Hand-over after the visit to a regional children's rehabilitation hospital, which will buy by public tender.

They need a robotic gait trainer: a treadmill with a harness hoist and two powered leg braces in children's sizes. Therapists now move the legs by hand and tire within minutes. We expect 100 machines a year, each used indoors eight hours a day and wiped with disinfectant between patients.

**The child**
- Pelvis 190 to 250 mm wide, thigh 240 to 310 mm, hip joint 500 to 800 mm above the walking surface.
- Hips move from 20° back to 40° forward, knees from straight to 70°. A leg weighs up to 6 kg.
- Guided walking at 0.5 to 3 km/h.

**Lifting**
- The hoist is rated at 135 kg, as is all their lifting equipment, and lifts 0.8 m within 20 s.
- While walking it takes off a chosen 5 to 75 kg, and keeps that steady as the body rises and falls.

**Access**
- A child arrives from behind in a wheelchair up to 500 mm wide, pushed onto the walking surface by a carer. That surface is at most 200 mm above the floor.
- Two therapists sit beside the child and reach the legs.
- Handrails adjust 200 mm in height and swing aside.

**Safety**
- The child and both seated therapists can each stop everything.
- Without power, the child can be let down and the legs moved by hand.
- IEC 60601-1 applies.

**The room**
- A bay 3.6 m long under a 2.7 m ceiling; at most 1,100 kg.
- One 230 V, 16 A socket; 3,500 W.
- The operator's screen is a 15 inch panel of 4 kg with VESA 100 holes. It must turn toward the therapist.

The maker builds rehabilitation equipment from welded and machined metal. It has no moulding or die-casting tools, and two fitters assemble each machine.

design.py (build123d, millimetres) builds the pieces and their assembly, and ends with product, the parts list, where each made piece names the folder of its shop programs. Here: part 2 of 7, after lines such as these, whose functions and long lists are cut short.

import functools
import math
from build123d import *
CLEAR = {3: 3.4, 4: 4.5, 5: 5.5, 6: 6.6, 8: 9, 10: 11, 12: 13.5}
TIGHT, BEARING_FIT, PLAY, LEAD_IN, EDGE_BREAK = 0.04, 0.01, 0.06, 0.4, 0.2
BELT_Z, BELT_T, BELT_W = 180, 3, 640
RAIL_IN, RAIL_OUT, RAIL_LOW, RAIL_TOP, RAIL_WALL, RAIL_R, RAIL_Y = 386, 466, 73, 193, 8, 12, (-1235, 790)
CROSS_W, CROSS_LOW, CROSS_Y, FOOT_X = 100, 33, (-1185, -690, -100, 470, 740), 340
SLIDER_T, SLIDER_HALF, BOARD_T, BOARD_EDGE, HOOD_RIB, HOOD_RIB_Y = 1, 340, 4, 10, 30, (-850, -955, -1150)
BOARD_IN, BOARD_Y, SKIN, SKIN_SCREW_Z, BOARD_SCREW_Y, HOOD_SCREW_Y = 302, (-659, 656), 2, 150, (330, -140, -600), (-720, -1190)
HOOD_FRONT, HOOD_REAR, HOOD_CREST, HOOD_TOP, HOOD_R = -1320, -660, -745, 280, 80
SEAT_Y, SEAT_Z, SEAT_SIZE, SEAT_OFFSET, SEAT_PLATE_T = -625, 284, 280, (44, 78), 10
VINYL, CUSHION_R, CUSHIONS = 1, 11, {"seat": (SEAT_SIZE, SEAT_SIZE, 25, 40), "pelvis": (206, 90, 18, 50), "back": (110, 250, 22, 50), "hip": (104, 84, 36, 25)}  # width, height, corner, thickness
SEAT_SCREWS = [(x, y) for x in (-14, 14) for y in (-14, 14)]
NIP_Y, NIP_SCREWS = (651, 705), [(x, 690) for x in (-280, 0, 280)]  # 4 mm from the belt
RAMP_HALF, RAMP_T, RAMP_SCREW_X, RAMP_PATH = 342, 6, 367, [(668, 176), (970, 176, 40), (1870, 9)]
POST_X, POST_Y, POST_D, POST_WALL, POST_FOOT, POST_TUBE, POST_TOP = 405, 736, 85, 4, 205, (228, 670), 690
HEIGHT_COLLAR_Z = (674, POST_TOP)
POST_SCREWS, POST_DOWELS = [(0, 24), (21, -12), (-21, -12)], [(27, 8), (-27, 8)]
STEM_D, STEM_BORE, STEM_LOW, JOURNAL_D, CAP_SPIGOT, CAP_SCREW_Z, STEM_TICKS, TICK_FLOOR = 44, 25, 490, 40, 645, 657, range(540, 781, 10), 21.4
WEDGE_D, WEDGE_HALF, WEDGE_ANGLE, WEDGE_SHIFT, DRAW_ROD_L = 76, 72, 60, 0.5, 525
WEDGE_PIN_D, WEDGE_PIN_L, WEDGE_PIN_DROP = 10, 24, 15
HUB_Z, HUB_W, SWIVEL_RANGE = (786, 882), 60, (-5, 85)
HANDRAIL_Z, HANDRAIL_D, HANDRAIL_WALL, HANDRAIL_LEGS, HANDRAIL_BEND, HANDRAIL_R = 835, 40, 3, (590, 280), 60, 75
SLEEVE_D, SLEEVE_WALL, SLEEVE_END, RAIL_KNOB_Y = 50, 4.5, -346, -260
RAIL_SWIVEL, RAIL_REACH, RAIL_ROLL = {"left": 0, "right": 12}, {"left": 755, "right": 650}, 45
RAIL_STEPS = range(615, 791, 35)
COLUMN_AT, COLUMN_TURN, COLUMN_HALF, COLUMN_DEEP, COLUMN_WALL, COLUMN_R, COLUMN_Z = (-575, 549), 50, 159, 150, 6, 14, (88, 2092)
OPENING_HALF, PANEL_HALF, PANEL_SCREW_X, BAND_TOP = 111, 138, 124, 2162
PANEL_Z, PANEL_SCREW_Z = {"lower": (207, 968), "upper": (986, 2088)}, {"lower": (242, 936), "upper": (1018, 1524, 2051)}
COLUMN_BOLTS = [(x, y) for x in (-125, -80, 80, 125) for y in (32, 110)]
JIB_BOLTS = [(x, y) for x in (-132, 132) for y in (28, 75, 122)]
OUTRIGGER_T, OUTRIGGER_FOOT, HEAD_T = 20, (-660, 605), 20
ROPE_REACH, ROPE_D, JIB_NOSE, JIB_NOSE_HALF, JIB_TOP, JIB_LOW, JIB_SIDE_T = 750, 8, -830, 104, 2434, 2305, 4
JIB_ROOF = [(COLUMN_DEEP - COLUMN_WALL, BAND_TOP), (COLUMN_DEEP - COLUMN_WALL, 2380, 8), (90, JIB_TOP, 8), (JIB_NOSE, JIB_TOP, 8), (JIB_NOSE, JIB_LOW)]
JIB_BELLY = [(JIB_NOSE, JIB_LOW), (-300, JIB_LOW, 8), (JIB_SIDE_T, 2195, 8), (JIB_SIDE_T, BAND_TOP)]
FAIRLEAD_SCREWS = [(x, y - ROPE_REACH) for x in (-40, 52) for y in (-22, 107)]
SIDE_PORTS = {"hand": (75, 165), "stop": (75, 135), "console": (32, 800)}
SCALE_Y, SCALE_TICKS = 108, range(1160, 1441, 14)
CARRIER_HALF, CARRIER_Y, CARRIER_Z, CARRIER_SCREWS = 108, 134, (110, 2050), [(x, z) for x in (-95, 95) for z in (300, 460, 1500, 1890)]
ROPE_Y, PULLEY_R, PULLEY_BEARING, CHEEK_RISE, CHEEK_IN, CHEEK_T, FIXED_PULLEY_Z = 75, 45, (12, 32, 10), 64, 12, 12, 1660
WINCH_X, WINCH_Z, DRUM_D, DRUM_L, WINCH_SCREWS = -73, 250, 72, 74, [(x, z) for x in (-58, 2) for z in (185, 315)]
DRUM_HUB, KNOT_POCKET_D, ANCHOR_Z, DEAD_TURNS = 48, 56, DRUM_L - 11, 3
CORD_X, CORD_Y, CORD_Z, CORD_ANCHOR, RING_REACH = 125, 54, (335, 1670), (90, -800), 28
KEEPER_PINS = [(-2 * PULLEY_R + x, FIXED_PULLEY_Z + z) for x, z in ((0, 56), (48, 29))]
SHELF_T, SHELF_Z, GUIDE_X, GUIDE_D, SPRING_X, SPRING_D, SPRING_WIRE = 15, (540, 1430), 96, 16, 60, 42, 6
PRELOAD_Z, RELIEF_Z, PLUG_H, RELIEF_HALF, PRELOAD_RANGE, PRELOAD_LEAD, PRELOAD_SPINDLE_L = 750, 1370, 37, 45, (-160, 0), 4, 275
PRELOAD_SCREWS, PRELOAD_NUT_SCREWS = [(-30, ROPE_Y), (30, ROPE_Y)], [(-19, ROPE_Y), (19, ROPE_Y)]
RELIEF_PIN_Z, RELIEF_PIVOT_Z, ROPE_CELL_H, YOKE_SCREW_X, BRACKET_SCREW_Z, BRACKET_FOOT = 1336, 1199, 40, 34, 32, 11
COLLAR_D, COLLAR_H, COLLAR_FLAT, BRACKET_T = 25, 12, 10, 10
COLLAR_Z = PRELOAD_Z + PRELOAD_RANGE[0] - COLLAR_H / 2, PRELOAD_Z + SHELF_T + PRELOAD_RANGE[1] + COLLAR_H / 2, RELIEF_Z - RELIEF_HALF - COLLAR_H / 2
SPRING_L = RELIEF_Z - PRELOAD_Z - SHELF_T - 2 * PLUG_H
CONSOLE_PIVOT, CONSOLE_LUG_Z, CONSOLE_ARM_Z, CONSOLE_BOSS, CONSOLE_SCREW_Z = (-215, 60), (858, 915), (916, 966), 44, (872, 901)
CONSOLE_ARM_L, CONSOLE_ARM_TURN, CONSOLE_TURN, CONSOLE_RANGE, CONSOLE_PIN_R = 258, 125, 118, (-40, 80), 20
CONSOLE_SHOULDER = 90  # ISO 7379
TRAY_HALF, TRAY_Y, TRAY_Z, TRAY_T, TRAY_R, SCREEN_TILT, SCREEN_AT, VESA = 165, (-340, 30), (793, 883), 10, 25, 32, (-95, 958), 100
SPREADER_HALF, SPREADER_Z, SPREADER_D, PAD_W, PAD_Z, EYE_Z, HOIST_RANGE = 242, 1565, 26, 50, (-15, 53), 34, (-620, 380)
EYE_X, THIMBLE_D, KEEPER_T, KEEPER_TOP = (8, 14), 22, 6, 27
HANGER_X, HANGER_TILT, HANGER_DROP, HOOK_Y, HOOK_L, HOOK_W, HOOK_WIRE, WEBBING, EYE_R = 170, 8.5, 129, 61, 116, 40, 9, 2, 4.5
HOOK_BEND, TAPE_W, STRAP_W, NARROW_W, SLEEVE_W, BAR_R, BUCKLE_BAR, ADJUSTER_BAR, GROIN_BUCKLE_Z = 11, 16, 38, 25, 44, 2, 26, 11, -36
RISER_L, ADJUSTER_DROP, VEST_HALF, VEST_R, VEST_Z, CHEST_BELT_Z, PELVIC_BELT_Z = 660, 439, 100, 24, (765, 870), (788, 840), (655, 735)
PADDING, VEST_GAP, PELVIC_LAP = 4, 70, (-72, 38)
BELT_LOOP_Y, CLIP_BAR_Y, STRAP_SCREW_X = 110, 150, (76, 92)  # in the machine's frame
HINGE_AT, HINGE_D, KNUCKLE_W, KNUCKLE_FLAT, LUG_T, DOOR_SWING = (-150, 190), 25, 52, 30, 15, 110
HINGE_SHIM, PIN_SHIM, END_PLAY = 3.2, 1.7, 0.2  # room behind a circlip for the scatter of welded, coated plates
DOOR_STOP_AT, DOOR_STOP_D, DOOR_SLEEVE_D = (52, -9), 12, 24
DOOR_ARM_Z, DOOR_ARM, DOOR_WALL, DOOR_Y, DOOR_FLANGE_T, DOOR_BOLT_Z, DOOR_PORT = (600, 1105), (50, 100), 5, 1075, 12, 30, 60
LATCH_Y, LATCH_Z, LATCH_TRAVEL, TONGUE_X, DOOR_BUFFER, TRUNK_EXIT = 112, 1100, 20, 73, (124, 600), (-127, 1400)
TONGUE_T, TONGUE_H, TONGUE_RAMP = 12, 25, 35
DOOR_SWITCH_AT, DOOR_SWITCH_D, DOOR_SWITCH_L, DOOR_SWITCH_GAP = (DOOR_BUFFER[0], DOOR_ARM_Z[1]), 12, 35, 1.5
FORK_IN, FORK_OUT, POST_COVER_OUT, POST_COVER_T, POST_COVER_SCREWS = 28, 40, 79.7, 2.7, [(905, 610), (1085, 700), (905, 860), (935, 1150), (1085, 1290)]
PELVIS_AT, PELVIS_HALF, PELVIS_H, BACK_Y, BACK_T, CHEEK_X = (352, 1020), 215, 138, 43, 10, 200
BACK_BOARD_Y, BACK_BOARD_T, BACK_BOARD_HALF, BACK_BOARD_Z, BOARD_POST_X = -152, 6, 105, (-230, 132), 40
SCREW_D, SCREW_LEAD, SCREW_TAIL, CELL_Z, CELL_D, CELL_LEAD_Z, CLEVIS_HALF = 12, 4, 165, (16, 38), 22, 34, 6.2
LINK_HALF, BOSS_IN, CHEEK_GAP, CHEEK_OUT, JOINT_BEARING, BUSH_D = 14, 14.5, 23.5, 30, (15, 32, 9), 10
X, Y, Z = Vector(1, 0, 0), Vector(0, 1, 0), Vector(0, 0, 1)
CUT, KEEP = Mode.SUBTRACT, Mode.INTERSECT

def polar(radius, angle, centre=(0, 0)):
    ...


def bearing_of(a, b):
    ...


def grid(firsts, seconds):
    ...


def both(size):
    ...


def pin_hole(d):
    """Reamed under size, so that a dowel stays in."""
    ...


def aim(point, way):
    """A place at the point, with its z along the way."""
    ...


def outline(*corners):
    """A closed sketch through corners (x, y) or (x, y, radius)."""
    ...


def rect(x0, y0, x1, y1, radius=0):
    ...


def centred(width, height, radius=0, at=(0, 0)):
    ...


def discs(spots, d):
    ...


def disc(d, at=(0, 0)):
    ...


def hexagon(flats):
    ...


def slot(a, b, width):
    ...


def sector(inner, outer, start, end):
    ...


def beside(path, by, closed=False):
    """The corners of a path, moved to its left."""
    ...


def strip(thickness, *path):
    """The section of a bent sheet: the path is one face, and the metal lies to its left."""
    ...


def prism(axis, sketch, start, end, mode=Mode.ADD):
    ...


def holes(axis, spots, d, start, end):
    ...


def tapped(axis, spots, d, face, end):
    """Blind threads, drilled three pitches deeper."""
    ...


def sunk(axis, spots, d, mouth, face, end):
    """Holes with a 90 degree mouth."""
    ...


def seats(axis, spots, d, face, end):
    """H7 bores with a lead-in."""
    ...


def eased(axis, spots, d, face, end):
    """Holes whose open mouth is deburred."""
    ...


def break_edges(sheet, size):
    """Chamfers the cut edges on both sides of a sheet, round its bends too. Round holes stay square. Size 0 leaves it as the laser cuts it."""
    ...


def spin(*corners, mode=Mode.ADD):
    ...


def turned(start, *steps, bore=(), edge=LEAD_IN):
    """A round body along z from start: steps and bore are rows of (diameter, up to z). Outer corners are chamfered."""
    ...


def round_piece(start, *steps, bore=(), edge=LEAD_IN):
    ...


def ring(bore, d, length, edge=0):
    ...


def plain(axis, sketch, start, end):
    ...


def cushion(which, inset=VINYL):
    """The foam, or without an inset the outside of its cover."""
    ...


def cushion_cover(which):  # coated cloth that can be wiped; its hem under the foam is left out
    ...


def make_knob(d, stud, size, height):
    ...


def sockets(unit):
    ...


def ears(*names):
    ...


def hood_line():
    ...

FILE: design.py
def make_belt_guard():
    """It keeps fingers and toes from going under the hood."""
    return plain("y", rect(1 - BOARD_IN, BELT_Z + 4, BOARD_IN - 1, hood_line()[-1][1]), HOOD_REAR - SKIN, HOOD_REAR)


def make_seat_post():
    height = SEAT_Z - RAIL_TOP - BOARD_T
    with BuildPart() as post:
        prism("z", disc(60), 0, height)
        holes("z", SEAT_SCREWS, CLEAR[8], 0, height)
    return post.part


def make_seat_plate(edge=EDGE_BREAK):
    with BuildPart() as plate:
        prism("z", centred(SEAT_SIZE, SEAT_SIZE, 25, SEAT_OFFSET), -SEAT_PLATE_T / 2, SEAT_PLATE_T / 2)
        holes("z", SEAT_SCREWS, CLEAR[8], -SEAT_PLATE_T / 2, SEAT_PLATE_T / 2)
        break_edges(plate, edge)
    return plate.part


def make_seat_pad():
    return cushion("seat")


def make_seat_cover():
    return cushion_cover("seat")


def make_ramp_plate(edge=EDGE_BREAK):
    with BuildPart() as plate:
        prism("x", strip(-RAMP_T, *RAMP_PATH), -RAMP_HALF, RAMP_HALF)
        holes("z", NIP_SCREWS, 6, RAMP_PATH[0][1], RAMP_PATH[0][1] - RAMP_T)
        break_edges(plate, edge)
    return plate.part


def make_ramp_mat():
    return plain("x", strip(2, (RAMP_PATH[0][0] + 14, RAMP_PATH[0][1]), *RAMP_PATH[1:]), -RAMP_HALF + 1, RAMP_HALF - 1)


def make_ramp_strip():
    return plain("x", rect(0, 0, 14, 3), -RAMP_HALF + 1, RAMP_HALF - 1)


def make_ramp_cheek(edge=EDGE_BREAK):
    """It lies on the rear bar, and rises above the slope as a kerb."""
    (start, top), (crest, _, _), (end, low) = RAMP_PATH
    rear = CROSS_Y[-1] + CROSS_W / 2
    with BuildPart() as cheek:
        prism("x", outline((start, top), (start, RAIL_LOW), (rear, RAIL_LOW), (rear, 0), (end, 0), (end, low + 14, 8), (crest + 75, top, 40)), -4, 4)
        break_edges(cheek, edge)
    return cheek.part


def make_ramp_lug():
    with BuildPart() as lug:
        prism("y", centred(2 * (RAMP_SCREW_X - RAMP_HALF - 8), 40), 0, 8)
        holes("y", [(0, 0)], CLEAR[8], 0, 8)
    return lug.part


# ----- Handrails
def make_post_collar():
    """Two dowels take the rail's 500 N m about the post, at 120 MPa of shear."""
    with BuildPart() as collar:
        turned(POST_FOOT, (POST_D + 7, POST_TUBE[0]), (POST_D - 2 * POST_WALL - 0.5, POST_TUBE[0] + 7), edge=1)
        holes("z", POST_SCREWS, CLEAR[8], POST_FOOT, POST_TUBE[0] + 7)
        seats("z", POST_DOWELS, 10 + TIGHT, POST_FOOT, POST_TUBE[0] + 7)
    return collar.part


def make_post_tube():
    with BuildPart() as tube:
        turned(POST_TUBE[0], (POST_D, POST_TUBE[1]), bore=[(POST_D - 2 * POST_WALL, POST_TUBE[1])], edge=0)
        holes("y", [(0, CAP_SCREW_Z)], CLEAR[6], 0, POST_D)
    return tube.part


def make_post_cap():
    with BuildPart() as cap:
        turned(CAP_SPIGOT, (POST_D - 2 * POST_WALL - 0.4, POST_TUBE[1]), (POST_D, HEIGHT_COLLAR_Z[0]), bore=[(STEM_D, HEIGHT_COLLAR_Z[0])])
        holes("y", [(0, CAP_SCREW_Z)], 6, 0, POST_D)
    return cap.part


def make_height_collar():
    """Clamped on the stem, it rests on the cap and keeps the rail up while the wedges are slack for swivelling."""
    low, high = HEIGHT_COLLAR_Z
    with BuildPart() as collar:
        turned(low, (POST_D, high), bore=[(STEM_D, high)])
        holes("y", [(0, (low + high) / 2)], 8, 0, POST_D)
    return collar.part


def make_post_stem():
    with BuildPart() as stem:
        turned(STEM_LOW - 30, (JOURNAL_D + PLAY, STEM_LOW), (STEM_D - PLAY, HUB_Z[0]), (JOURNAL_D + PLAY, HUB_Z[1]), bore=[(STEM_BORE, HUB_Z[1])])
        holes("y", [(0, STEM_LOW - WEDGE_PIN_DROP)], WEDGE_PIN_D + TIGHT, *both(STEM_D))
        for z in STEM_TICKS:
            prism("y", centred(20, 1, at=(0, z)), -TICK_FLOOR, -STEM_D, CUT)
    return stem.part


def wedge(s):
    """The draw rod pulls the two wedges past each other against the post's wall. Thread and ramp are greased, the post's bore is bare and dry: 40 N m on the nut holds 500 N m."""
    rise = WEDGE_D * math.tan(math.radians(WEDGE_ANGLE))
    prism("z", disc(WEDGE_D), *both(WEDGE_HALF))
    prism("y", outline((-WEDGE_D, -rise), (WEDGE_D, rise), (s * WEDGE_D, -s * rise)), *both(WEDGE_D), CUT)


def make_upper_wedge():
    """Two cross pins, one on each side of the draw rod, take the stem's torque. The wedge goes on warm, with a bar through the pin holes to line them up."""
    with BuildPart() as piece:
        wedge(1)
        holes("z", [(WEDGE_SHIFT, 0)], 16, *both(WEDGE_HALF))
        seats("z", [(WEDGE_SHIFT, 0)], JOURNAL_D, WEDGE_HALF, WEDGE_HALF - 31)
        holes("y", [(WEDGE_SHIFT, WEDGE_HALF - WEDGE_PIN_DROP)], pin_hole(WEDGE_PIN_D), *both(WEDGE_D))
    return piece.part


def make_lower_wedge():
    with BuildPart() as piece:
        wedge(-1)
        holes("z", [(-WEDGE_SHIFT, 0)], 12, *both(WEDGE_HALF))
        holes("z", [(-WEDGE_SHIFT, 0)], 12.5, WEDGE_HALF, 28 - WEDGE_HALF)
    return piece.part


def make_draw_nut():
    with BuildPart() as nut:
        turned(-30, (20, 0), (32, 3), bore=[(12, -8), (0, 3)])
        prism("z", hexagon(10), 3, -6, CUT)
    return nut.part


def make_hub_washer():
    return ring(20.5, 46, 3, LEAD_IN)


def make_rail_hub():
    half = HUB_W / 2
    with BuildPart() as hub:
        prism("z", outline((-half, -half), (half, -half), (half, half, half), (-half, half, half)), *HUB_Z)
        seats("z", [(0, 0)], JOURNAL_D, *HUB_Z)
        holes("y", [(0, HUB_Z[0] + 24)], 6, 0, half)
    return hub.part


def make_rail_sleeve():
    with BuildPart() as sleeve:
        prism("y", disc(SLEEVE_D), SLEEVE_END, -HUB_W / 2)
        holes("y", [(0, 0)], SLEEVE_D - 2 * SLEEVE_WALL, SLEEVE_END, -HUB_W / 2)
        holes("z", [(0, RAIL_KNOB_Y)], 10, 0, -SLEEVE_D)
    return sleeve.part


def make_rail_fairing():
    half, low, high = HUB_W / 2, HUB_Z[0] - HANDRAIL_Z, HUB_Z[1] - HANDRAIL_Z
    with BuildPart() as fairing:
        loft([Plane.XZ.offset(half) * rect(-half, low, half, high, 10), Plane.XZ.offset(4 - SLEEVE_END) * centred(HUB_W, HUB_W, 10)])
        loft([Plane.XZ.offset(half) * rect(3 - half, low + 3, half - 3, high - 3, 7), Plane.XZ.offset(-SLEEVE_END) * centred(HUB_W - 6, HUB_W - 6, 7)], mode=CUT)
        holes("y", [(0, 0)], HANDRAIL_D + 2, SLEEVE_END - 4, SLEEVE_END)
        holes("z", [(0, RAIL_KNOB_Y)], 12, 0, low)
    return fairing.part


def handrail_tip():
    """The end of the grip; the rail runs along -y to its bend at the origin, and then up."""
    return Pos(0, 0, HANDRAIL_R) * Rot(-HANDRAIL_BEND, 0, 0) * Pos(0, -HANDRAIL_LEGS[1], -HANDRAIL_R) * Rot(90, 0, 0)


def make_handrail():
    tip = handrail_tip()
    with BuildPart() as rail:
        with BuildLine():
            Line((0, HANDRAIL_LEGS[0], 0), (0, 0, 0))
            bend = TangentArc((0, 0, 0), (tip * Pos(0, 0, -HANDRAIL_LEGS[1])).position, tangent=-Y)
            Line(bend @ 1, tip.position)
        with BuildSketch(Plane.XZ.offset(-HANDRAIL_LEGS[0])):
            Circle(HANDRAIL_D / 2)
            Circle(HANDRAIL_D / 2 - HANDRAIL_WALL, mode=CUT)
        sweep()
        for roll, reach in grid((0, *both(RAIL_ROLL)), RAIL_STEPS):
            extrude(Rot(0, roll, 0) * disc(7.2, (0, reach + RAIL_KNOB_Y)), amount=-HANDRAIL_D, mode=CUT)
    return rail.part


def make_sleeve_boss():
    with BuildPart() as boss:
        prism("z", centred(22, 24, 3), -6, 0)
        holes("z", [(0, 0)], 10, -6, 0)
    return boss.part


def make_rail_knob():
    with BuildPart() as knob:
        add(make_knob(10, 20, 54, 24))
        prism("z", disc(7), -25, -20)
    return knob.part


def make_stop_box():
    with BuildPart() as box:
        prism("y", outline((-25, -25, 24), (25, -25, 24), (25, 55, 6), (-25, 55, 6)), -35, 35)
        holes("y", [(0, 0)], HANDRAIL_D, -35, 35)
        holes("z", [(0, 0)], 22, 40, 55)
    return box.part


# ----- Column and jib
def in_column(spots):
    return [polar(math.hypot(x, y), COLUMN_TURN + bearing_of((0, 0), (x, y)), COLUMN_AT) for x, y in spots]


def column_section(inset=0):
    return rect(inset - COLUMN_HALF, inset, COLUMN_HALF - inset, COLUMN_DEEP - inset, COLUMN_R - inset)


def make_outrigger(edge=EDGE_BREAK):
    front, rear = CROSS_Y[3] + CROSS_W / 2, CROSS_Y[4] - CROSS_W / 2
    corners = [(*at, COLUMN_R) for at in in_column([(COLUMN_HALF, COLUMN_DEEP), (-COLUMN_HALF, COLUMN_DEEP), (-COLUMN_HALF, 0)])]
    with BuildPart() as plate:
        prism("z", outline((-RAIL_OUT, front - CROSS_W), (-RAIL_OUT, front), (RAIL_OUT, front), (RAIL_OUT, rear), (-RAIL_OUT, rear), (-RAIL_OUT, rear + CROSS_W), *corners), RAIL_LOW - OUTRIGGER_T, RAIL_LOW)
        eased("z", in_column(COLUMN_BOLTS), 12, RAIL_LOW - OUTRIGGER_T, RAIL_LOW)
        holes("z", [OUTRIGGER_FOOT], 16, CROSS_LOW, RAIL_LOW)
        holes("z", in_column([(40, 60)]), 44, CROSS_LOW, RAIL_LOW)  # cable way
        break_edges(plate, edge)
    return plate.part


def make_column(edge=EDGE_BREAK):
    h = COLUMN_HALF
    with BuildPart() as column:
        prism("z", strip(COLUMN_WALL, (OPENING_HALF, 0), (h, 0, COLUMN_R), (h, COLUMN_DEEP, COLUMN_R), (-h, COLUMN_DEEP, COLUMN_R), (-h, 0, COLUMN_R), (-OPENING_HALF, 0)), *COLUMN_Z)
        holes("y", grid(both(PANEL_SCREW_X), PANEL_SCREW_Z["lower"] + PANEL_SCREW_Z["upper"]), 6, 0, COLUMN_WALL)
        holes("y", [DOOR_BUFFER], 8, CARRIER_Y, COLUMN_DEEP)
        holes("y", [DOOR_SWITCH_AT], DOOR_SWITCH_D, CARRIER_Y, COLUMN_DEEP)  # M12 x 1
        holes("y", CARRIER_SCREWS + WINCH_SCREWS, CLEAR[8], CARRIER_Y, COLUMN_DEEP)
        holes("y", [TRUNK_EXIT], 25, CARRIER_Y, COLUMN_DEEP)
        prism("y", rect(TONGUE_X - 8, LATCH_Z - 20, TONGUE_X + 32, LATCH_Z + 20, 4), CARRIER_Y, COLUMN_DEEP, CUT)
        holes("x", [(LATCH_Y, LATCH_Z)], 16, -h, COLUMN_WALL - h)
        holes("x", grid([CONSOLE_PIVOT[1]], CONSOLE_SCREW_Z), CLEAR[8], -h, COLUMN_WALL - h)
        holes("x", list(SIDE_PORTS.values()), 16, -h, COLUMN_WALL - h)
        for z in SCALE_TICKS:  # the relief plate is read through them
            prism("x", slot((SCALE_Y - 4, z), (SCALE_Y + 4, z), 5), -h, COLUMN_WALL - h, CUT)
        holes("x", [(CORD_Y, CORD_Z[1])], 16, h, h - COLUMN_WALL)
        holes("x", [(CORD_Y, CORD_Z[0] + 8)], 6, h, h - COLUMN_WALL)
        break_edges(column, edge)
    return column.part


def make_column_foot(edge=EDGE_BREAK):
    with BuildPart() as foot:
        prism("z", column_section(), RAIL_LOW, COLUMN_Z[0])
        holes("z", COLUMN_BOLTS, CLEAR[12], RAIL_LOW, COLUMN_Z[0])
        holes("z", [(40, 60)], 44, RAIL_LOW, COLUMN_Z[0])
        break_edges(foot, edge)
    return foot.part


def make_column_head():
    """One on each side; the weight support is lowered between them."""
    half, wall = COLUMN_DEEP / 2 - COLUMN_WALL - 0.2, COLUMN_HALF - COLUMN_WALL - 0.2
    with BuildPart() as lug:
        prism("z", outline((OPENING_HALF, -half), (wall, -half, 9), (wall, half, 9), (OPENING_HALF, half)), 0, HEAD_T)
        holes("z", [(x, y - COLUMN_DEEP / 2) for x, y in JIB_BOLTS if x > 0], CLEAR[12], 0, HEAD_T)
    return lug.part


def make_jib_base():
    with BuildPart() as plate:
        prism("z", column_section(COLUMN_WALL + 0.2), 0, HEAD_T)
        holes("z", JIB_BOLTS, 12, 0, HEAD_T)
        prism("z", rect(0, 20, 85, 130, 10), 0, HEAD_T, CUT)
    return plate.part


def make_column_tie():
    return plain("y", rect(-OPENING_HALF, 0, OPENING_HALF, 124), 0, COLUMN_WALL)


def panel(which, edge):
    with BuildPart() as sheet:
        prism("y", rect(-PANEL_HALF, PANEL_Z[which][0], PANEL_HALF, PANEL_Z[which][1], 4), -SKIN, 0)
        holes("y", grid(both(PANEL_SCREW_X), PANEL_SCREW_Z[which]), 7, -SKIN, 0)
        break_edges(sheet, edge)
    return sheet.part


def make_lower_panel(edge=EDGE_BREAK):
    return panel("lower", edge)


def make_upper_panel(edge=EDGE_BREAK):
    return panel("upper", edge)


def make_jib_band(edge=EDGE_BREAK):
    half = COLUMN_DEEP / 2
    with BuildPart() as band:
        prism("z", strip(COLUMN_WALL, (COLUMN_HALF, 0.1), (COLUMN_HALF, half, COLUMN_R), (-COLUMN_HALF, half, COLUMN_R), (-COLUMN_HALF, 0.1)), COLUMN_Z[1], BAND_TOP)
        break_edges(band, edge)
    return band.part


def jib_flank(s):
    return [(s * COLUMN_HALF, COLUMN_DEEP + 10), (s * COLUMN_HALF, -40, 10), (s * JIB_NOSE_HALF, JIB_NOSE - 20)]


def jib_side(s, edge):
    with BuildPart() as side:
        prism("z", strip(-s * JIB_SIDE_T, *jib_flank(s)), BAND_TOP, JIB_TOP)
        prism("x", outline(*JIB_ROOF, *JIB_BELLY[1:]), -2 * COLUMN_HALF, 2 * COLUMN_HALF, KEEP)
        break_edges(side, edge)
    return side.part


def make_front_jib_side(edge=EDGE_BREAK):
    return jib_side(-1, edge)


def make_rear_jib_side(edge=EDGE_BREAK):
    return jib_side(1, edge)


def block_bolts():
    """Each of the jib's two pulley blocks hangs from two screws on the rope's line."""
    root, tip = (PULLEY_R, ROPE_Y), (0, -ROPE_REACH)
    return [polar(reach + by, bearing_of(root, tip), root) for reach in (PULLEY_R, math.dist(root, tip) - PULLEY_R) for by in both(YOKE_SCREW_X)]


def make_jib_roof(edge=EDGE_BREAK):
    with BuildPart() as roof:
        prism("x", strip(-COLUMN_WALL, *JIB_ROOF), -COLUMN_HALF, COLUMN_HALF)
        flank = lambda s: [*jib_flank(s)[:2], (s * (JIB_NOSE_HALF + 1.3), JIB_NOSE), (s * (JIB_NOSE_HALF + 1.3), JIB_NOSE - 20)]
        prism("z", outline(*flank(1), *flank(-1)[::-1]), COLUMN_Z[1], JIB_TOP + 20, KEEP)
        holes("z", block_bolts(), CLEAR[8], JIB_TOP, JIB_TOP + COLUMN_WALL)
        break_edges(roof, edge)
    return roof.part


def make_jib_belly(edge=EDGE_BREAK):
    with BuildPart() as belly:
        prism("x", strip(-JIB_SIDE_T, *JIB_BELLY), -COLUMN_HALF, COLUMN_HALF)
        prism("z", outline(*jib_flank(1), *jib_flank(-1)[::-1]), COLUMN_Z[1], JIB_TOP, KEEP)
        prism("z", rect(-30, -ROPE_REACH - 20, 42, 105 - ROPE_REACH, 6), JIB_LOW - JIB_SIDE_T, JIB_LOW, CUT)
        holes("z", FAIRLEAD_SCREWS, 4, JIB_LOW - JIB_SIDE_T, JIB_LOW)
        holes("z", [CORD_ANCHOR], 6, JIB_LOW - JIB_SIDE_T, JIB_LOW)
        break_edges(belly, edge)
    return belly.part


def make_fairlead(edge=EDGE_BREAK):
    with BuildPart() as plate:
        prism("z", rect(-50, -ROPE_REACH - 35, 62, 120 - ROPE_REACH, 10), -5, 0)
        holes("z", [(0, -ROPE_REACH)], 20, -5, 0)  # M20 x 1.5 for the rope guide
        holes("z", FAIRLEAD_SCREWS, CLEAR[4], -5, 0)
        break_edges(plate, edge)
    return plate.part


def make_rope_guide(d, bore, length):
    """Both mouths are rounded and polished."""
    with BuildPart() as guide:
        spin((bore / 2, -length, 3), (d / 2, -length), (d / 2, 0), (d / 2 + 4, 0), (d / 2 + 4, 4, 1), (bore / 2, 4, 6))
    return guide.part


def make_ring_screw():
    with BuildPart() as screw:
        turned(-6, (6, 0), (10, RING_REACH - 8))
        with Locations(aim((0, 0, RING_REACH), X)):
            Torus(8, 2)
    return screw.part


# ----- Weight support
def bracket_screws():
    return grid(both(CHEEK_GAP + BRACKET_T / 2), [RELIEF_PIVOT_Z + z for z in both(BRACKET_SCREW_Z)])


def make_carrier():
    back = COLUMN_DEEP - COLUMN_WALL
    with BuildPart() as plate:
        prism("y", rect(-CARRIER_HALF, CARRIER_Z[0], CARRIER_HALF, CARRIER_Z[1], 8), CARRIER_Y, back)
        prism("y", rect(TONGUE_X - 1.5, LATCH_Z - 20, CARRIER_HALF + 10, LATCH_Z + 20, 5), CARRIER_Y, back, CUT)
        holes("y", CARRIER_SCREWS, 8, CARRIER_Y, back)
        holes("y", WINCH_SCREWS, CLEAR[8], CARRIER_Y, back)
        holes("y", ears("Controller"), 4, CARRIER_Y, back)
        holes("y", bracket_screws(), 6, CARRIER_Y, back)
        holes("y", KEEPER_PINS, pin_hole(8), CARRIER_Y, back)
    return plate.part


def make_lower_shelf():
    """Its corner is cut back where the rope passes."""
    with BuildPart() as shelf:
        prism("z", outline((-CARRIER_HALF, ROPE_Y - 16, 16), (-60, ROPE_Y - 16, 8), (-42, 40, 8), (CARRIER_HALF, 40, 8), (CARRIER_HALF, CARRIER_Y), (-CARRIER_HALF, CARRIER_Y)), 0, SHELF_T)
        holes("z", grid(both(GUIDE_X), [ROPE_Y]) + PRELOAD_SCREWS, CLEAR[8], 0, SHELF_T)
        prism("z", slot((0, 0), (0, ROPE_Y), 22), 0, SHELF_T, CUT)
    return shelf.part


def make_upper_shelf():
    with BuildPart() as shelf:
        prism("z", outline((-CARRIER_HALF, 50, 8), (-70, 50, 8), (-70, 106, 8), (70, 106, 8), (70, 50, 8), (CARRIER_HALF, 50, 8), (CARRIER_HALF, CARRIER_Y), (-CARRIER_HALF, CARRIER_Y)), 0, SHELF_T)
        holes("z", grid(both(GUIDE_X), [ROPE_Y]), CLEAR[8], 0, SHELF_T)
    return shelf.part


def make_guide_rod():
    foot = SHELF_Z[0] + SHELF_T
    length = SHELF_Z[1] - foot
    with BuildPart() as rod:
        prism("z", disc(GUIDE_D), 0, length)
        tapped("z", [(0, 0)], 8, 0, 18)
        tapped("z", [(0, 0)], 8, length, length - 18)
        holes("y", [(0, z - foot) for z in COLLAR_Z], pin_hole(5), *both(GUIDE_D))
    return rod.part


def make_stop_collar():
    """Its pin keeps the flat toward the spring, which passes 5 mm off."""
    with BuildPart() as collar:
        turned(-COLLAR_H / 2, (COLLAR_D, COLLAR_H / 2), bore=[(GUIDE_D + 0.1, COLLAR_H / 2)])
        holes("y", [(0, 0)], 5, *both(GUIDE_D))
        prism("z", rect(-GUIDE_D, -GUIDE_D, -COLLAR_FLAT, GUIDE_D), *both(COLLAR_H / 2), CUT)
    return collar.part


def spring_plate(middle, nut_screws):
    """Its ends are narrow and round, to let the rope pass."""
    edge = [(-CARRIER_HALF, 16, 15), (-72, 16, 10), (-45, 26, 10), (45, 26, 10), (72, 16, 10), (CARRIER_HALF, 16, 15)]
    with BuildPart() as plate:
        prism("z", outline(*[(s * x, ROPE_Y - s * y, r) for s in both(1) for x, y, r in edge]), 0, SHELF_T)
        holes("z", grid(both(GUIDE_X), [ROPE_Y]), GUIDE_D + 2, 0, SHELF_T)
        holes("z", grid(both(SPRING_X), [ROPE_Y]), CLEAR[8], 0, SHELF_T)
        holes("z", [(0, ROPE_Y)], middle, 0, SHELF_T)
        if nut_screws:
            holes("z", nut_screws, 5, 0, SHELF_T)
    return plate.part


def make_preload_plate():
    return spring_plate(26.5, PRELOAD_NUT_SCREWS)


def make_relief_plate():
    return spring_plate(CLEAR[12], [])


def make_spring_plug():
    """Its head is screwed into the spring's last four coils; the coarse thread that fits them is left out."""
    end = PLUG_H + 4 * SPRING_WIRE
    with BuildPart() as plug:
        turned(0, (24, PLUG_H), (SPRING_D - 2 * SPRING_WIRE - 0.2, end), bore=[(0, PLUG_H + 4), (18, end)])
        tapped("z", [(0, 0)], 8, 0, 18)
    return plug.part


def make_relief_spring():
    """4 N/mm from the 71 coils between its plugs; the preload plate sets 203 to 841 N, which is 21 to 86 kg at the rope and up to 446 MPa of shear, or 542 at the top of the relief's travel."""
    return ring(SPRING_D - 2 * SPRING_WIRE, SPRING_D, SPRING_L)


def make_relief_clevis():
    top = RELIEF_Z - RELIEF_PIN_Z
    with BuildPart() as clevis:
        prism("y", rect(-LINK_HALF, -12, LINK_HALF, top), -12, 12)
        prism("y", rect(-CLEVIS_HALF, -20, CLEVIS_HALF, 18, 4.5), -12, 12, CUT)
        holes("x", [(0, 0)], pin_hole(8), -LINK_HALF, LINK_HALF)
        holes("z", [(0, 0)], 12, 13.5, top)
    return clevis.part


def make_drive_bracket():
    """It is screwed on from the front, so that the drive comes out through the service panel."""
    reach, half = CARRIER_Y - ROPE_Y, BRACKET_SCREW_Z + 8
    foot = reach - BRACKET_FOOT
    with BuildPart() as bracket:
        prism("x", outline((-14, -12, 8), (foot, -22, 3), (foot, -half, 2), (reach, -half), (reach, half), (foot, half, 2), (foot, 22, 3), (-14, 12, 8)), *both(BRACKET_T / 2))
        holes("x", [(0, 0)], 8, *both(BRACKET_T / 2))
        holes("y", grid([0], both(BRACKET_SCREW_Z)), CLEAR[6], foot, reach)
    return bracket.part


def make_pulley_cheek():
    with BuildPart() as cheek:
        prism("z", outline((-50, -CHEEK_RISE), (50, -CHEEK_RISE), (50, -20, 40), (0, 75, 16), (-50, -20, 40)), 0, CHEEK_T)
        holes("z", [(0, 0)], PULLEY_BEARING[0], 0, CHEEK_T)  # H7, reamed in line after welding
    return cheek.part


def make_pulley_axle():
    grip, d = 2 * (CHEEK_IN + CHEEK_T) + 0.2, PULLEY_BEARING[0] - BEARING_FIT
    return round_piece(-grip - 4, (d, -grip - 1.2), (11.5, -grip), (d, 0), (18, 3))  # g6 in the bearing; groove for DIN 471


def make_pulley_yoke():
    with BuildPart() as yoke:
        prism("z", centred(100, 2 * CHEEK_IN), 0, 12)
        holes("z", [(0, 0)], 12, 0, 12)
        holes("z", grid(both(YOKE_SCREW_X), [0]), 8, 0, 12)
    return yoke.part


def make_rope_pulley():
    return round_piece(-9, (100, -4.5), (2 * PULLEY_R - ROPE_D, 4.5), (100, 9), bore=[(26, -5), (PULLEY_BEARING[1] - BEARING_FIT, 9)], edge=1)


def make_pulley_spacer():
    return ring(12.2, 17, CHEEK_IN - 5.2, LEAD_IN)


def make_stud_washer():
    return ring(CLEAR[6], 17, 2, LEAD_IN)


def make_pulley_stud():
    length = CARRIER_Y - ROPE_Y - 5
    return round_piece(0, (32, length - 8), (17, length), (12 - BEARING_FIT, length + 9.8), bore=[(0, length - 6), (5, length - 3), (6, length + 9.8)])


def winch_feet():
    return [(z - WINCH_Z, WINCH_X - x) for x, z in WINCH_SCREWS]


def make_winch():
    """Its output shaft lies along z; the foot is toward +y."""
    foot = CARRIER_Y - ROPE_Y - 12
    with BuildPart() as gear:
        prism("z", centred(100, 96, 12), -90, 0)
        prism("z", rect(-78, foot, 78, foot + 12), -90, 0)
        prism("x", disc(76, (-2, -45)), 50, 160)
        prism("y", strip(4, (CORD_Z[0] - WINCH_Z - 8, -86), (154, -86, 6), (154, -60)), *[CORD_Y - ROPE_Y + y for y in both(6)])  # the brake's release lever, drawn at rest as one with it
        holes("z", [(CORD_Z[0] - WINCH_Z, CORD_Y - ROPE_Y)], 5, -86, -82)
        holes("y", winch_feet(), 8, foot, foot + 12)
        holes("z", [(0, 0)], 20.1, 0, -60)
        sockets("Winch")
    return gear.part

def make_winch_drum():
    """The rope's end passes through the barrel and is knotted in the pocket. Three turns never leave the drum, and four more make the hoist's travel."""
    with BuildPart() as drum:
        turned(0, (104, 3), (DRUM_D, DRUM_L - 3), (104, DRUM_L), bore=[(20, DRUM_HUB), (KNOT_POCKET_D, DRUM_L)])
        prism("z", rect(0, -3, 12.8, 3), 0, DRUM_HUB, CUT)  # DIN 6885 keyway
        holes("y", [(0, DRUM_HUB / 2)], 6, 0, DRUM_D / 2)
        sunk("y", [(0, ANCHOR_Z)], ROPE_D + 1, ROPE_D + 3.5, DRUM_D / 2, 0)
    return drum.part


def make_preload_gear():
    with BuildPart() as gear:
        prism("z", centred(84, 84, 8), -49, 0)
        prism("z", disc(52, (52, -14)), -170, -20)
        holes("z", [(0, 0)], 24.1, 0, -50)
        holes("z", [(0, 0)], 36.1, 0, -10)
        holes("z", [(x, 0) for x, _ in PRELOAD_SCREWS], 8, 0, -18)
        sockets("Preload gear")
    return gear.part


def make_preload_gear_shaft():
    with BuildPart() as shaft:
        turned(0, (24, 40), (36, 50), bore=[(12, 50)], edge=0)
        prism("z", rect(0, -2, 7.8, 2), 0, 50, CUT)  # DIN 6885 keyway
    return shaft.part


def make_preload_spindle():
    """A key takes the torque, and a nut under the gear's hollow shaft the springs' pull."""
    with BuildPart() as spindle:
        turned(-66, (10, -49), (12 - BEARING_FIT, 0), (21, 8), (16, PRELOAD_SPINDLE_L))
        prism("z", rect(0, -2, 7.5, 2), -40, -8)
    return spindle.part


def make_spindle_lock_nut():
    with BuildPart() as nut:
        spin((5, 0), (8, 0), (9.3, 1), (9.3, 7.4), (8, 8.4), (7.5, 8.4), (7.5, 10.3), (6.4, 11.4), (5, 11.4))
        prism("z", hexagon(16.02), 0, 12, KEEP)
    return nut.part


def make_preload_nut():
    with BuildPart() as nut:
        turned(-22, (26, 0), (50, 10), bore=[(16, 10)])
        holes("z", [(x, 0) for x, _ in PRELOAD_NUT_SCREWS], CLEAR[5], 0, 10)
    return nut.part


# ----- Console
def make_console_lug():
    """The pivot's shoulder stands 39 deep in an H7 bore, which takes the console's moment; the thread only holds it down."""
    half, reach = CONSOLE_BOSS / 2, -COLUMN_HALF - CONSOLE_PIVOT[0]
    with BuildPart() as lug:
        prism("z", outline((-half, -half, half), (reach, -half), (reach, half), (-half, half, half)), *CONSOLE_LUG_Z)
        holes("z", [(0, 0)], 12, *CONSOLE_LUG_Z)
        seats("z", [(0, 0)], 16, CONSOLE_LUG_Z[1], CONSOLE_ARM_Z[1] - CONSOLE_SHOULDER)
        holes("z", [(CONSOLE_PIN_R, 0)], pin_hole(6), CONSOLE_LUG_Z[1], CONSOLE_LUG_Z[1] - 14)
        tapped("x", grid([0], CONSOLE_SCREW_Z), 8, reach, reach - 17)
    return lug.part


def make_console_pivot():
    with BuildPart() as screw:
        turned(-CONSOLE_SHOULDER - 18, (12, -CONSOLE_SHOULDER), (16 - TIGHT, 0), (24, 11))
        prism("z", hexagon(8), 11, 5, CUT)
    return screw.part


def make_console_arm():
    half, end = CONSOLE_BOSS / 2, CONSOLE_ARM_L
    edge = [(-half, half, half), (half, half, 15), (half + 10, 14, 12), (end - half - 10, 14, 12), (end - half, half, 15), (end + half, half, half)]
    with BuildPart() as arm:
        prism("z", outline(*[(x, -y, r) for x, y, r in edge], *edge[::-1]), *CONSOLE_ARM_Z)
        seats("z", [(0, 0)], 16, *CONSOLE_ARM_Z[::-1])
        last, first = (-CONSOLE_ARM_TURN - angle - by for angle, by in zip(CONSOLE_RANGE, both(1.4)))
        prism("z", sector(CONSOLE_PIN_R - 4.5, half + 5, first, last), CONSOLE_ARM_Z[0], CONSOLE_ARM_Z[0] + 6, CUT)  # the stop pin's track
        for angle in first, last:
            prism("z", slot(polar(CONSOLE_PIN_R - 1, angle), polar(half + 5, angle), 7), CONSOLE_ARM_Z[0], CONSOLE_ARM_Z[0] + 6, CUT)
        tapped("z", [(end, 0)], 12, CONSOLE_ARM_Z[0], CONSOLE_ARM_Z[0] + 25)
    return arm.part


def make_console_spacer():
    return ring(CLEAR[12], CONSOLE_BOSS, CONSOLE_ARM_Z[0] - TRAY_Z[1], 1)


def make_tray_top(edge=EDGE_BREAK):
    with BuildPart() as top:
        prism("z", rect(-TRAY_HALF, TRAY_Y[0], TRAY_HALF, TRAY_Y[1], TRAY_R), TRAY_Z[1] - TRAY_T, TRAY_Z[1])
        holes("z", [(0, 0)], CLEAR[12], TRAY_Z[1] - TRAY_T, TRAY_Z[1])
        break_edges(top, edge)
    return top.part


def make_tray_wall(edge=EDGE_BREAK):
    half = (TRAY_Y[1] - TRAY_Y[0]) / 2
    with BuildPart() as wall:
        prism("z", strip(SKIN, (TRAY_HALF, 0.1), (TRAY_HALF, half, TRAY_R), (-TRAY_HALF, half, TRAY_R), (-TRAY_HALF, 0.1)), TRAY_Z[0], TRAY_Z[1] - TRAY_T)
        break_edges(wall, edge)
    return wall.part


def make_screen_stand(edge=EDGE_BREAK):
    """Drawn under the screen's back; its two legs are cut to the tray's slope."""
    slope = math.radians(SCREEN_TILT)
    leg = lambda y: (TRAY_Z[1] - SCREEN_AT[1] - y * math.sin(slope)) / math.cos(slope)
    with BuildPart() as stand:
        prism("y", strip(SKIN, (150, -200), (150, 0, 5), (-150, 0, 5), (-150, -200)), -100, 110)
        prism("x", outline((-100, 1), (-100, leg(-100)), (40, leg(40)), (110, -14), (110, 1)), -151, 151, KEEP)
        holes("z", grid(both(VESA / 2), both(VESA / 2)), CLEAR[4], -SKIN, 0)  # VESA 100
        break_edges(stand, edge)
    return stand.part


def make_touch_screen():
    with BuildPart() as screen:
        prism("z", centred(2 * TRAY_HALF, 260, 10), 0, 40)
        chamfer(screen.edges().group_by(Axis.Z)[0], 8)
        prism("z", centred(293, 223), 38, 40, CUT)
        holes("z", grid(both(VESA / 2), both(VESA / 2)), 4, 0, 10)
    return screen.part


# ----- Spreader and harness
def pad_corners():
    """The padding's outline, inside its cover."""
    half, top = PAD_W / 2 - VINYL, PAD_Z[1] - VINYL
    return [(half, PAD_Z[0]), (half, top, 9), (-half, top, 9), (-half, PAD_Z[0])]


def make_spreader_tube():
    return round_piece(8 - SPREADER_HALF, (SPREADER_D, SPREADER_HALF - 8), bore=[(SPREADER_D - 8, SPREADER_HALF - 8)], edge=0)


def make_spreader_eye():
    """Two of them carry the thimble."""
    with BuildPart() as eye:
        prism("x", outline((22, PAD_Z[0] - 5, 18), (22, 10, 20), (14, EYE_Z + 14, 13), (-14, EYE_Z + 14, 13), (-22, 10, 20), (-22, PAD_Z[0] - 5, 18)), *EYE_X)
        holes("x", [(0, 0)], SPREADER_D + 0.3, *EYE_X)
        holes("x", [(0, EYE_Z)], 12.2, *EYE_X)
    return eye.part


def make_rope_thimble():
    """The rope's eye is spliced round it."""
    return round_piece(-EYE_X[1], (12, -EYE_X[0]), (THIMBLE_D, EYE_X[0]), (12, EYE_X[1]))


def make_strap_keeper():
    """Welded on the tube at both ends, it shuts a hanger strap in."""
    foot, half, roof = SPREADER_D / 2, SLEEVE_W / 2 + 1, SPREADER_D / 2 + WEBBING + VINYL + 1
    return plain("y", outline((-half - 14, foot), (-half, foot), (-half, roof, 2), (half, roof, 2), (half, foot), (half + 14, foot), (half + 14, KEEPER_TOP, 6), (-half - 14, KEEPER_TOP, 6)), *both(KEEPER_T / 2))


def make_spreader_pad():
    with BuildPart() as pad:
        prism("x", outline(*pad_corners(), (-20, PAD_Z[0]), (0, 35, SPREADER_D / 2), (20, PAD_Z[0])), EYE_X[1], SPREADER_HALF - 8)
        prism("x", rect(-KEEPER_T / 2, 0, KEEPER_T / 2, KEEPER_TOP), 0, SPREADER_HALF, CUT)
    return pad.part


def make_pad_end():
    return plain("x", outline(*pad_corners()), SPREADER_HALF - 8, SPREADER_HALF)


def make_spreader_cover():
    with BuildPart() as cover:
        prism("x", strip(-VINYL, *pad_corners()), *both(SPREADER_HALF + VINYL))
        prism("z", centred(20, 26, 8), PAD_Z[1] - VINYL, PAD_Z[1], CUT)
    return cover.part


def make_cover_end():
    return plain("x", outline(*pad_corners()), SPREADER_HALF, SPREADER_HALF + VINYL)


def hanger_shape():
    """The lean of a hanger's sides, and the height at which they would meet."""
    lean = math.atan2(HOOK_Y, HANGER_DROP) - math.asin((SPREADER_D / 2 - EYE_R) / math.hypot(HOOK_Y, HANGER_DROP))
    return lean, SPREADER_D / 2 / math.sin(lean)


def make_hanger_strap():
    """A triangle of tubular tape over the tube and through two hooks, at its woven width all round. Its ends lap 70 mm under five bar tacks."""
    (lean, apex), low = hanger_shape(), -HANGER_DROP - EYE_R
    corner, under = (apex - low) * math.tan(lean), low - WEBBING - 0.1
    return plain("x", strip(-WEBBING, (-35, low), (corner, low, EYE_R), (0, apex, SPREADER_D / 2), (-corner, low, EYE_R), (-52, low, 20), (-39, under, 20), (35, under)), *both(TAPE_W / 2))


def make_hanger_sleeve():
    """It covers the hanger strap against chafing, and carries nothing."""
    (lean, apex), low = hanger_shape(), 12 - HANGER_DROP
    reach = (apex - low) * math.tan(lean)
    with BuildPart() as sleeve:
        prism("x", strip(-VINYL, *[corner if corner[2] else corner[:2] for corner in beside([(reach, low), (0, apex, SPREADER_D / 2), (-reach, low)], -WEBBING)]), *both(SLEEVE_W / 2))
        for s in both(1):
            prism("y", outline((s * TAPE_W / 2, low - 5), (s * TAPE_W / 2, low + 4), (s * (SLEEVE_W / 2 + 1), low + 45), (s * (SLEEVE_W / 2 + 1), low - 5)), -100, 100, CUT)
    return sleeve.part


def make_snap_hook():  # its gate is drawn shut, as one with it
    with BuildPart() as hook:
        path = Plane.XZ * centred(HOOK_W - HOOK_WIRE, HOOK_L - HOOK_WIRE, HOOK_BEND, (0, (HOOK_WIRE - HOOK_L) / 2)).wire()
        sweep(Plane(origin=path @ 0, z_dir=path % 0) * disc(HOOK_WIRE), path)
    return hook.part


def make_riser_loop():
    """The same tape hangs in a hook at the origin; its two ends are bar-tacked over 60 mm to both faces of the riser."""
    out = EYE_R + WEBBING
    return plain("x", strip(-WEBBING, (out, -125), (out, -60, 30), (EYE_R, -30, 30), (EYE_R, EYE_R, EYE_R), (-EYE_R, EYE_R, EYE_R), (-EYE_R, -20, 30), (EYE_R, -60, 30), (EYE_R, -125)), *both(TAPE_W / 2))


def threaded(length, tail, width):
    """Webbing that comes up from below, turns over a buckle's bar at the origin, and goes back as a tail on +y."""
    return plain("x", strip(WEBBING, (-BAR_R, -length), (-BAR_R, BAR_R, BAR_R), (BAR_R, BAR_R, BAR_R), (BAR_R, -tail)), *both(width / 2))


def make_riser():
    """Its free tail is pulled through the adjuster."""
    return threaded(ADJUSTER_DROP - ADJUSTER_BAR - 65, 110, STRAP_W)


def make_harness_strap():
    """It is sewn down the vest and the belts, and its tail is stitched back round the adjuster's lower bar."""
    lap = 0.1 - BAR_R
    return plain("x", strip(WEBBING, (-BAR_R, ADJUSTER_DROP + ADJUSTER_BAR - RISER_L), (-BAR_R, BAR_R, BAR_R), (BAR_R, BAR_R, BAR_R), (BAR_R, -4, 6), (lap, -12, 6), (lap, -38)), *both(STRAP_W / 2))


def make_buckle_tab():
    return threaded(62, 62, STRAP_W)


def girdle(start, end, low, high):
    """A padded band round the trunk. Its two ends lie at the front, as rows of (x, way in from the outer face) with a radius where they bend."""
    x, y, r = VEST_HALF, HOOK_Y + EYE_R, VEST_R
    first, last = ([(along, inward - y, *radius) for along, inward, *radius in rows] for rows in (start, end))
    return plain("z", strip(PADDING, *first, (x, -y, r), (x, y, r), (-x, y, r), (-x, -y, r), *last), low, high)


def make_vest():
    return girdle([(VEST_GAP / 2, 0)], [(-VEST_GAP / 2, 0)], *VEST_Z)


def make_chest_belt():
    """One end is stitched round the buckle's bar; the other is pulled tight round the second."""
    x, y, r, turn = VEST_HALF + 2 * WEBBING, HOOK_Y + EYE_R + 2 * WEBBING, VEST_R + 2 * WEBBING, BUCKLE_BAR - BAR_R
    half = [(turn, -y - 2 * BAR_R, BAR_R), (turn, -y, BAR_R), (x, -y, r), (x, y, r)]
    return plain("z", strip(WEBBING, (72, -y - 2 * BAR_R), *half, *[(-x, y, r) for x, y, r in half[::-1]], (-56, -y - 2 * BAR_R)), *both(STRAP_W / 2))


def make_pelvic_belt():
    """It is drawn tight over its own tongue. Hook-and-loop tape covers the whole lap, 110 x 80, and holds 700 N."""
    (tongue, end), under = PELVIC_LAP, PADDING + 0.1
    return girdle([(tongue, under), (end + 4, under, 12), (end + 16, 0, 12)], [(end, 0)], *PELVIC_BELT_Z)


def make_groin_strap():
    """Sewn to the harness strap behind; in front it is pulled tight round its buckle's bar."""
    y, top = HOOK_Y + EYE_R + 2 * WEBBING, GROIN_BUCKLE_Z - BUCKLE_BAR + BAR_R
    return plain("x", strip(-WEBBING, (y, 0), (y, -127, 57), (-y, -127, 57), (-y, top, BAR_R), (-y - 2 * BAR_R, top, BAR_R), (-y - 2 * BAR_R, -118)), *both(STRAP_W / 2))


def bar_frame(width, *bars):
    """Two cheeks, with round bars between them for the webbing."""
    for s in both(1):
        prism("x", rect(-BAR_R - 0.5, min(bars) - 3, BAR_R + 0.5, max(bars) + 3, 2), s * (width / 2 + 0.5), s * (width / 2 + 4))
    prism("x", discs(grid([0], bars), 2 * BAR_R), *both(width / 2 + 1))


def make_strap_adjuster():  # its sliding lock bar is left out
    with BuildPart() as frame:
        bar_frame(STRAP_W, *both(ADJUSTER_BAR))
    return frame.part


def make_belt_loop():
    """Sewn to the side of the upper chest belt, for the pelvis strap's clip."""
    x, end, start = VEST_HALF + 3 * WEBBING, BELT_LOOP_Y + 3, BELT_LOOP_Y - 85
    return plain("z", strip(WEBBING, (x, start), (x, end, 3), (x + 6, end, 3), (x + 6, end - 30, 10), (x + 0.1, end - 44, 10), (x + 0.1, start)), *both(TAPE_W / 2))


def make_pelvis_clip():  # its gate is drawn shut, as one with it
    """From the bar for the strap, the hook reaches along -y through the belt's loop."""
    nose, half = BELT_LOOP_Y - CLIP_BAR_Y - BAR_R, NARROW_W / 2 + 0.5
    with BuildPart() as clip:
        prism("x", outline((nose, -half - 3, 6), (3, -half - 3, 3), (3, half + 3, 3), (nose, half + 3, 6)), *both(BAR_R))
        prism("x", rect(nose + 2 * BAR_R, -half, -14, half, 3), *both(BAR_R), CUT)
        prism("x", rect(-9, -half, 3, half), *both(BAR_R), CUT)
        prism("z", disc(2 * BAR_R), *both(half))
    return clip.part


def make_pelvis_strap():
    """Screwed on behind the back board, it draws the harness against the cushion."""
    x, back = BACK_BOARD_HALF + WEBBING, PELVIS_AT[0] + BACK_BOARD_Y + BACK_BOARD_T + WEBBING
    with BuildPart() as strap:
        prism("z", strip(-WEBBING, (STRAP_SCREW_X[0] - 10, back), (x, back, 4), (x, CLIP_BAR_Y - BAR_R, BAR_R), (x + 2 * BAR_R, CLIP_BAR_Y - BAR_R, BAR_R), (x + 2 * BAR_R, CLIP_BAR_Y + 14)), *both(NARROW_W / 2))
        holes("y", grid(STRAP_SCREW_X, [0]), CLEAR[4], back, back - WEBBING)
    return strap.part


def make_strap_plate():
    with BuildPart() as plate:
        prism("y", rect(STRAP_SCREW_X[0] - 8, -NARROW_W / 2, STRAP_SCREW_X[1] + 8, NARROW_W / 2, 3), 0, SKIN)
        holes("y", grid(STRAP_SCREW_X, [0]), CLEAR[4], 0, SKIN)
    return plate.part


def make_buckle():  # both halves as one, shut
    with BuildPart() as buckle:
        bar_frame(STRAP_W, *both(BUCKLE_BAR))
        prism("y", centred(STRAP_W + 8, 40, 3), -5, BAR_R + WEBBING - 0.5)
        for x in both(21):
            prism("y", centred(10, 18, 3, (x, 4)), -5, 5, CUT)
    return buckle.part


# ----- Door and back post
def make_hinge_lug():
    wall = COLUMN_DEEP - HINGE_AT[1]
    with BuildPart() as lug:
        prism("z", outline((6, wall), (90, wall), (20, 26, 26), (-26, 26, 25), (-26, -14, 25)), 0, LUG_T)
        holes("z", [(0, 0)], HINGE_D, 0, LUG_T)  # reamed in line after welding
    return lug.part


def make_stop_lug():
    """The lowest lug. The door's rubber stop runs in its slot, and snaps past two cams at the open end."""
    wall, reach, start = COLUMN_DEEP - HINGE_AT[1], math.hypot(*DOOR_STOP_AT), bearing_of((0, 0), DOOR_STOP_AT)
    end, half = start + DOOR_SWING - math.degrees(1 / reach), DOOR_SLEEVE_D / 2 + 1
    with BuildPart() as lug:
        prism("z", outline((6, wall), (80, wall), (80, 78, 74), (-34, 78, 26), (-26, -14, 25)), 0, LUG_T)
        prism("z", sector(reach - half, reach + half, start, end), 0, LUG_T, CUT)
        holes("z", [polar(reach, start), polar(reach, end)], 2 * half, 0, LUG_T)
        prism("z", discs([polar(reach + by, end - 10) for by in both(half + 3)], 10), 0, LUG_T)
        holes("z", [(0, 0)], HINGE_D, 0, LUG_T)  # reamed in line after welding
    return lug.part


def hinge_length():
    return DOOR_ARM_Z[1] - DOOR_ARM_Z[0] + DOOR_ARM[1] + 5 + 2 * LUG_T


def headed_pin(d, grip, groove, head):
    """The groove, for DIN 471, begins where the grip ends; groove and head are (diameter, length)."""
    return round_piece(-grip - groove[1] - head[1], (d, -grip - groove[1]), (groove[0], -grip), (d, 0), head)


def make_hinge_shaft():
    return headed_pin(HINGE_D - PLAY, hinge_length() + HINGE_SHIM, (23.9, 1.3), (32, 5))


def make_door_knuckle():
    half = KNUCKLE_W / 2
    with BuildPart() as knuckle:
        prism("z", outline((-half, -half, half), (KNUCKLE_FLAT, -half), (KNUCKLE_FLAT, half), (-half, half, half)), *both(DOOR_ARM[1] / 2))
        for end in both(DOOR_ARM[1] / 2):
            seats("z", [(0, 0)], HINGE_D + 3, end, 0)
    return knuckle.part


def door_lengths():
    """From the hinge to the mitre, and from there to the flange."""
    (x, y), = in_column([HINGE_AT])
    first = (DOOR_Y - y) / math.sin(math.radians(COLUMN_TURN))
    return first, -FORK_OUT - DOOR_FLANGE_T - polar(first, COLUMN_TURN, (x, y))[0]


def door_tube(length, port=False):
    """It runs along x from the middle of its mitre."""
    (width, height), skew = DOOR_ARM, DOOR_ARM[0] / 2 * math.tan(math.radians(COLUMN_TURN / 2))
    with BuildPart() as tube:
        prism("x", centred(width, height, 8), -skew, length)
        prism("x", centred(width - 2 * DOOR_WALL, height - 2 * DOOR_WALL, 8 - DOOR_WALL), -skew, length, CUT)
        prism("z", outline((-2 * skew, width), (2 * skew, -width), (-width, -width), (-width, width)), -height, height, CUT)
        if port:  # the trunk cable runs inside
            holes("z", [(length - DOOR_PORT, 0)], 25, 0, -height)
            holes("z", [(length + KNUCKLE_FLAT - DOOR_STOP_AT[0], DOOR_STOP_AT[1])], pin_hole(DOOR_STOP_D), height, -height)
    return tube.part


def make_long_door_arm():
    return door_tube(door_lengths()[0] - KNUCKLE_FLAT, True)


def make_short_door_arm():
    return door_tube(door_lengths()[1])


def make_door_flange():
    with BuildPart() as plate:
        prism("x", centred(*DOOR_ARM, 8), -DOOR_FLANGE_T, 0)
        holes("x", grid([0], both(DOOR_BOLT_Z)), 12, -DOOR_FLANGE_T, 0)
        holes("x", [(0, 0)], 25, -DOOR_FLANGE_T, 0)
    return plate.part


def make_door_tongue():
    """Its ramp pushes the bolt back as the door shuts."""
    root, tip = HINGE_AT[1] - DOOR_ARM[0] / 2 - LATCH_Y, -9 - (TONGUE_T - 2) / math.tan(math.radians(TONGUE_RAMP))
    with BuildPart() as tongue:
        prism("z", outline((0, root), (0, -9, 4), (TONGUE_T - 2, tip), (TONGUE_T, tip), (TONGUE_T, root)), *both(TONGUE_H / 2))
        prism("x", slot((0, -2), (0, 2), 10.2), 0, TONGUE_T, CUT)
    return tongue.part


def make_latch_guide():
    root = CARRIER_Y - LATCH_Y
    with BuildPart() as guide:
        prism("x", outline((-11, -15, 10), (root, -15), (root, 15), (-11, 15, 10)), -TONGUE_T, 0)
        sunk("x", [(0, 0)], 10.2, 13, -TONGUE_T, 0)
    return guide.part
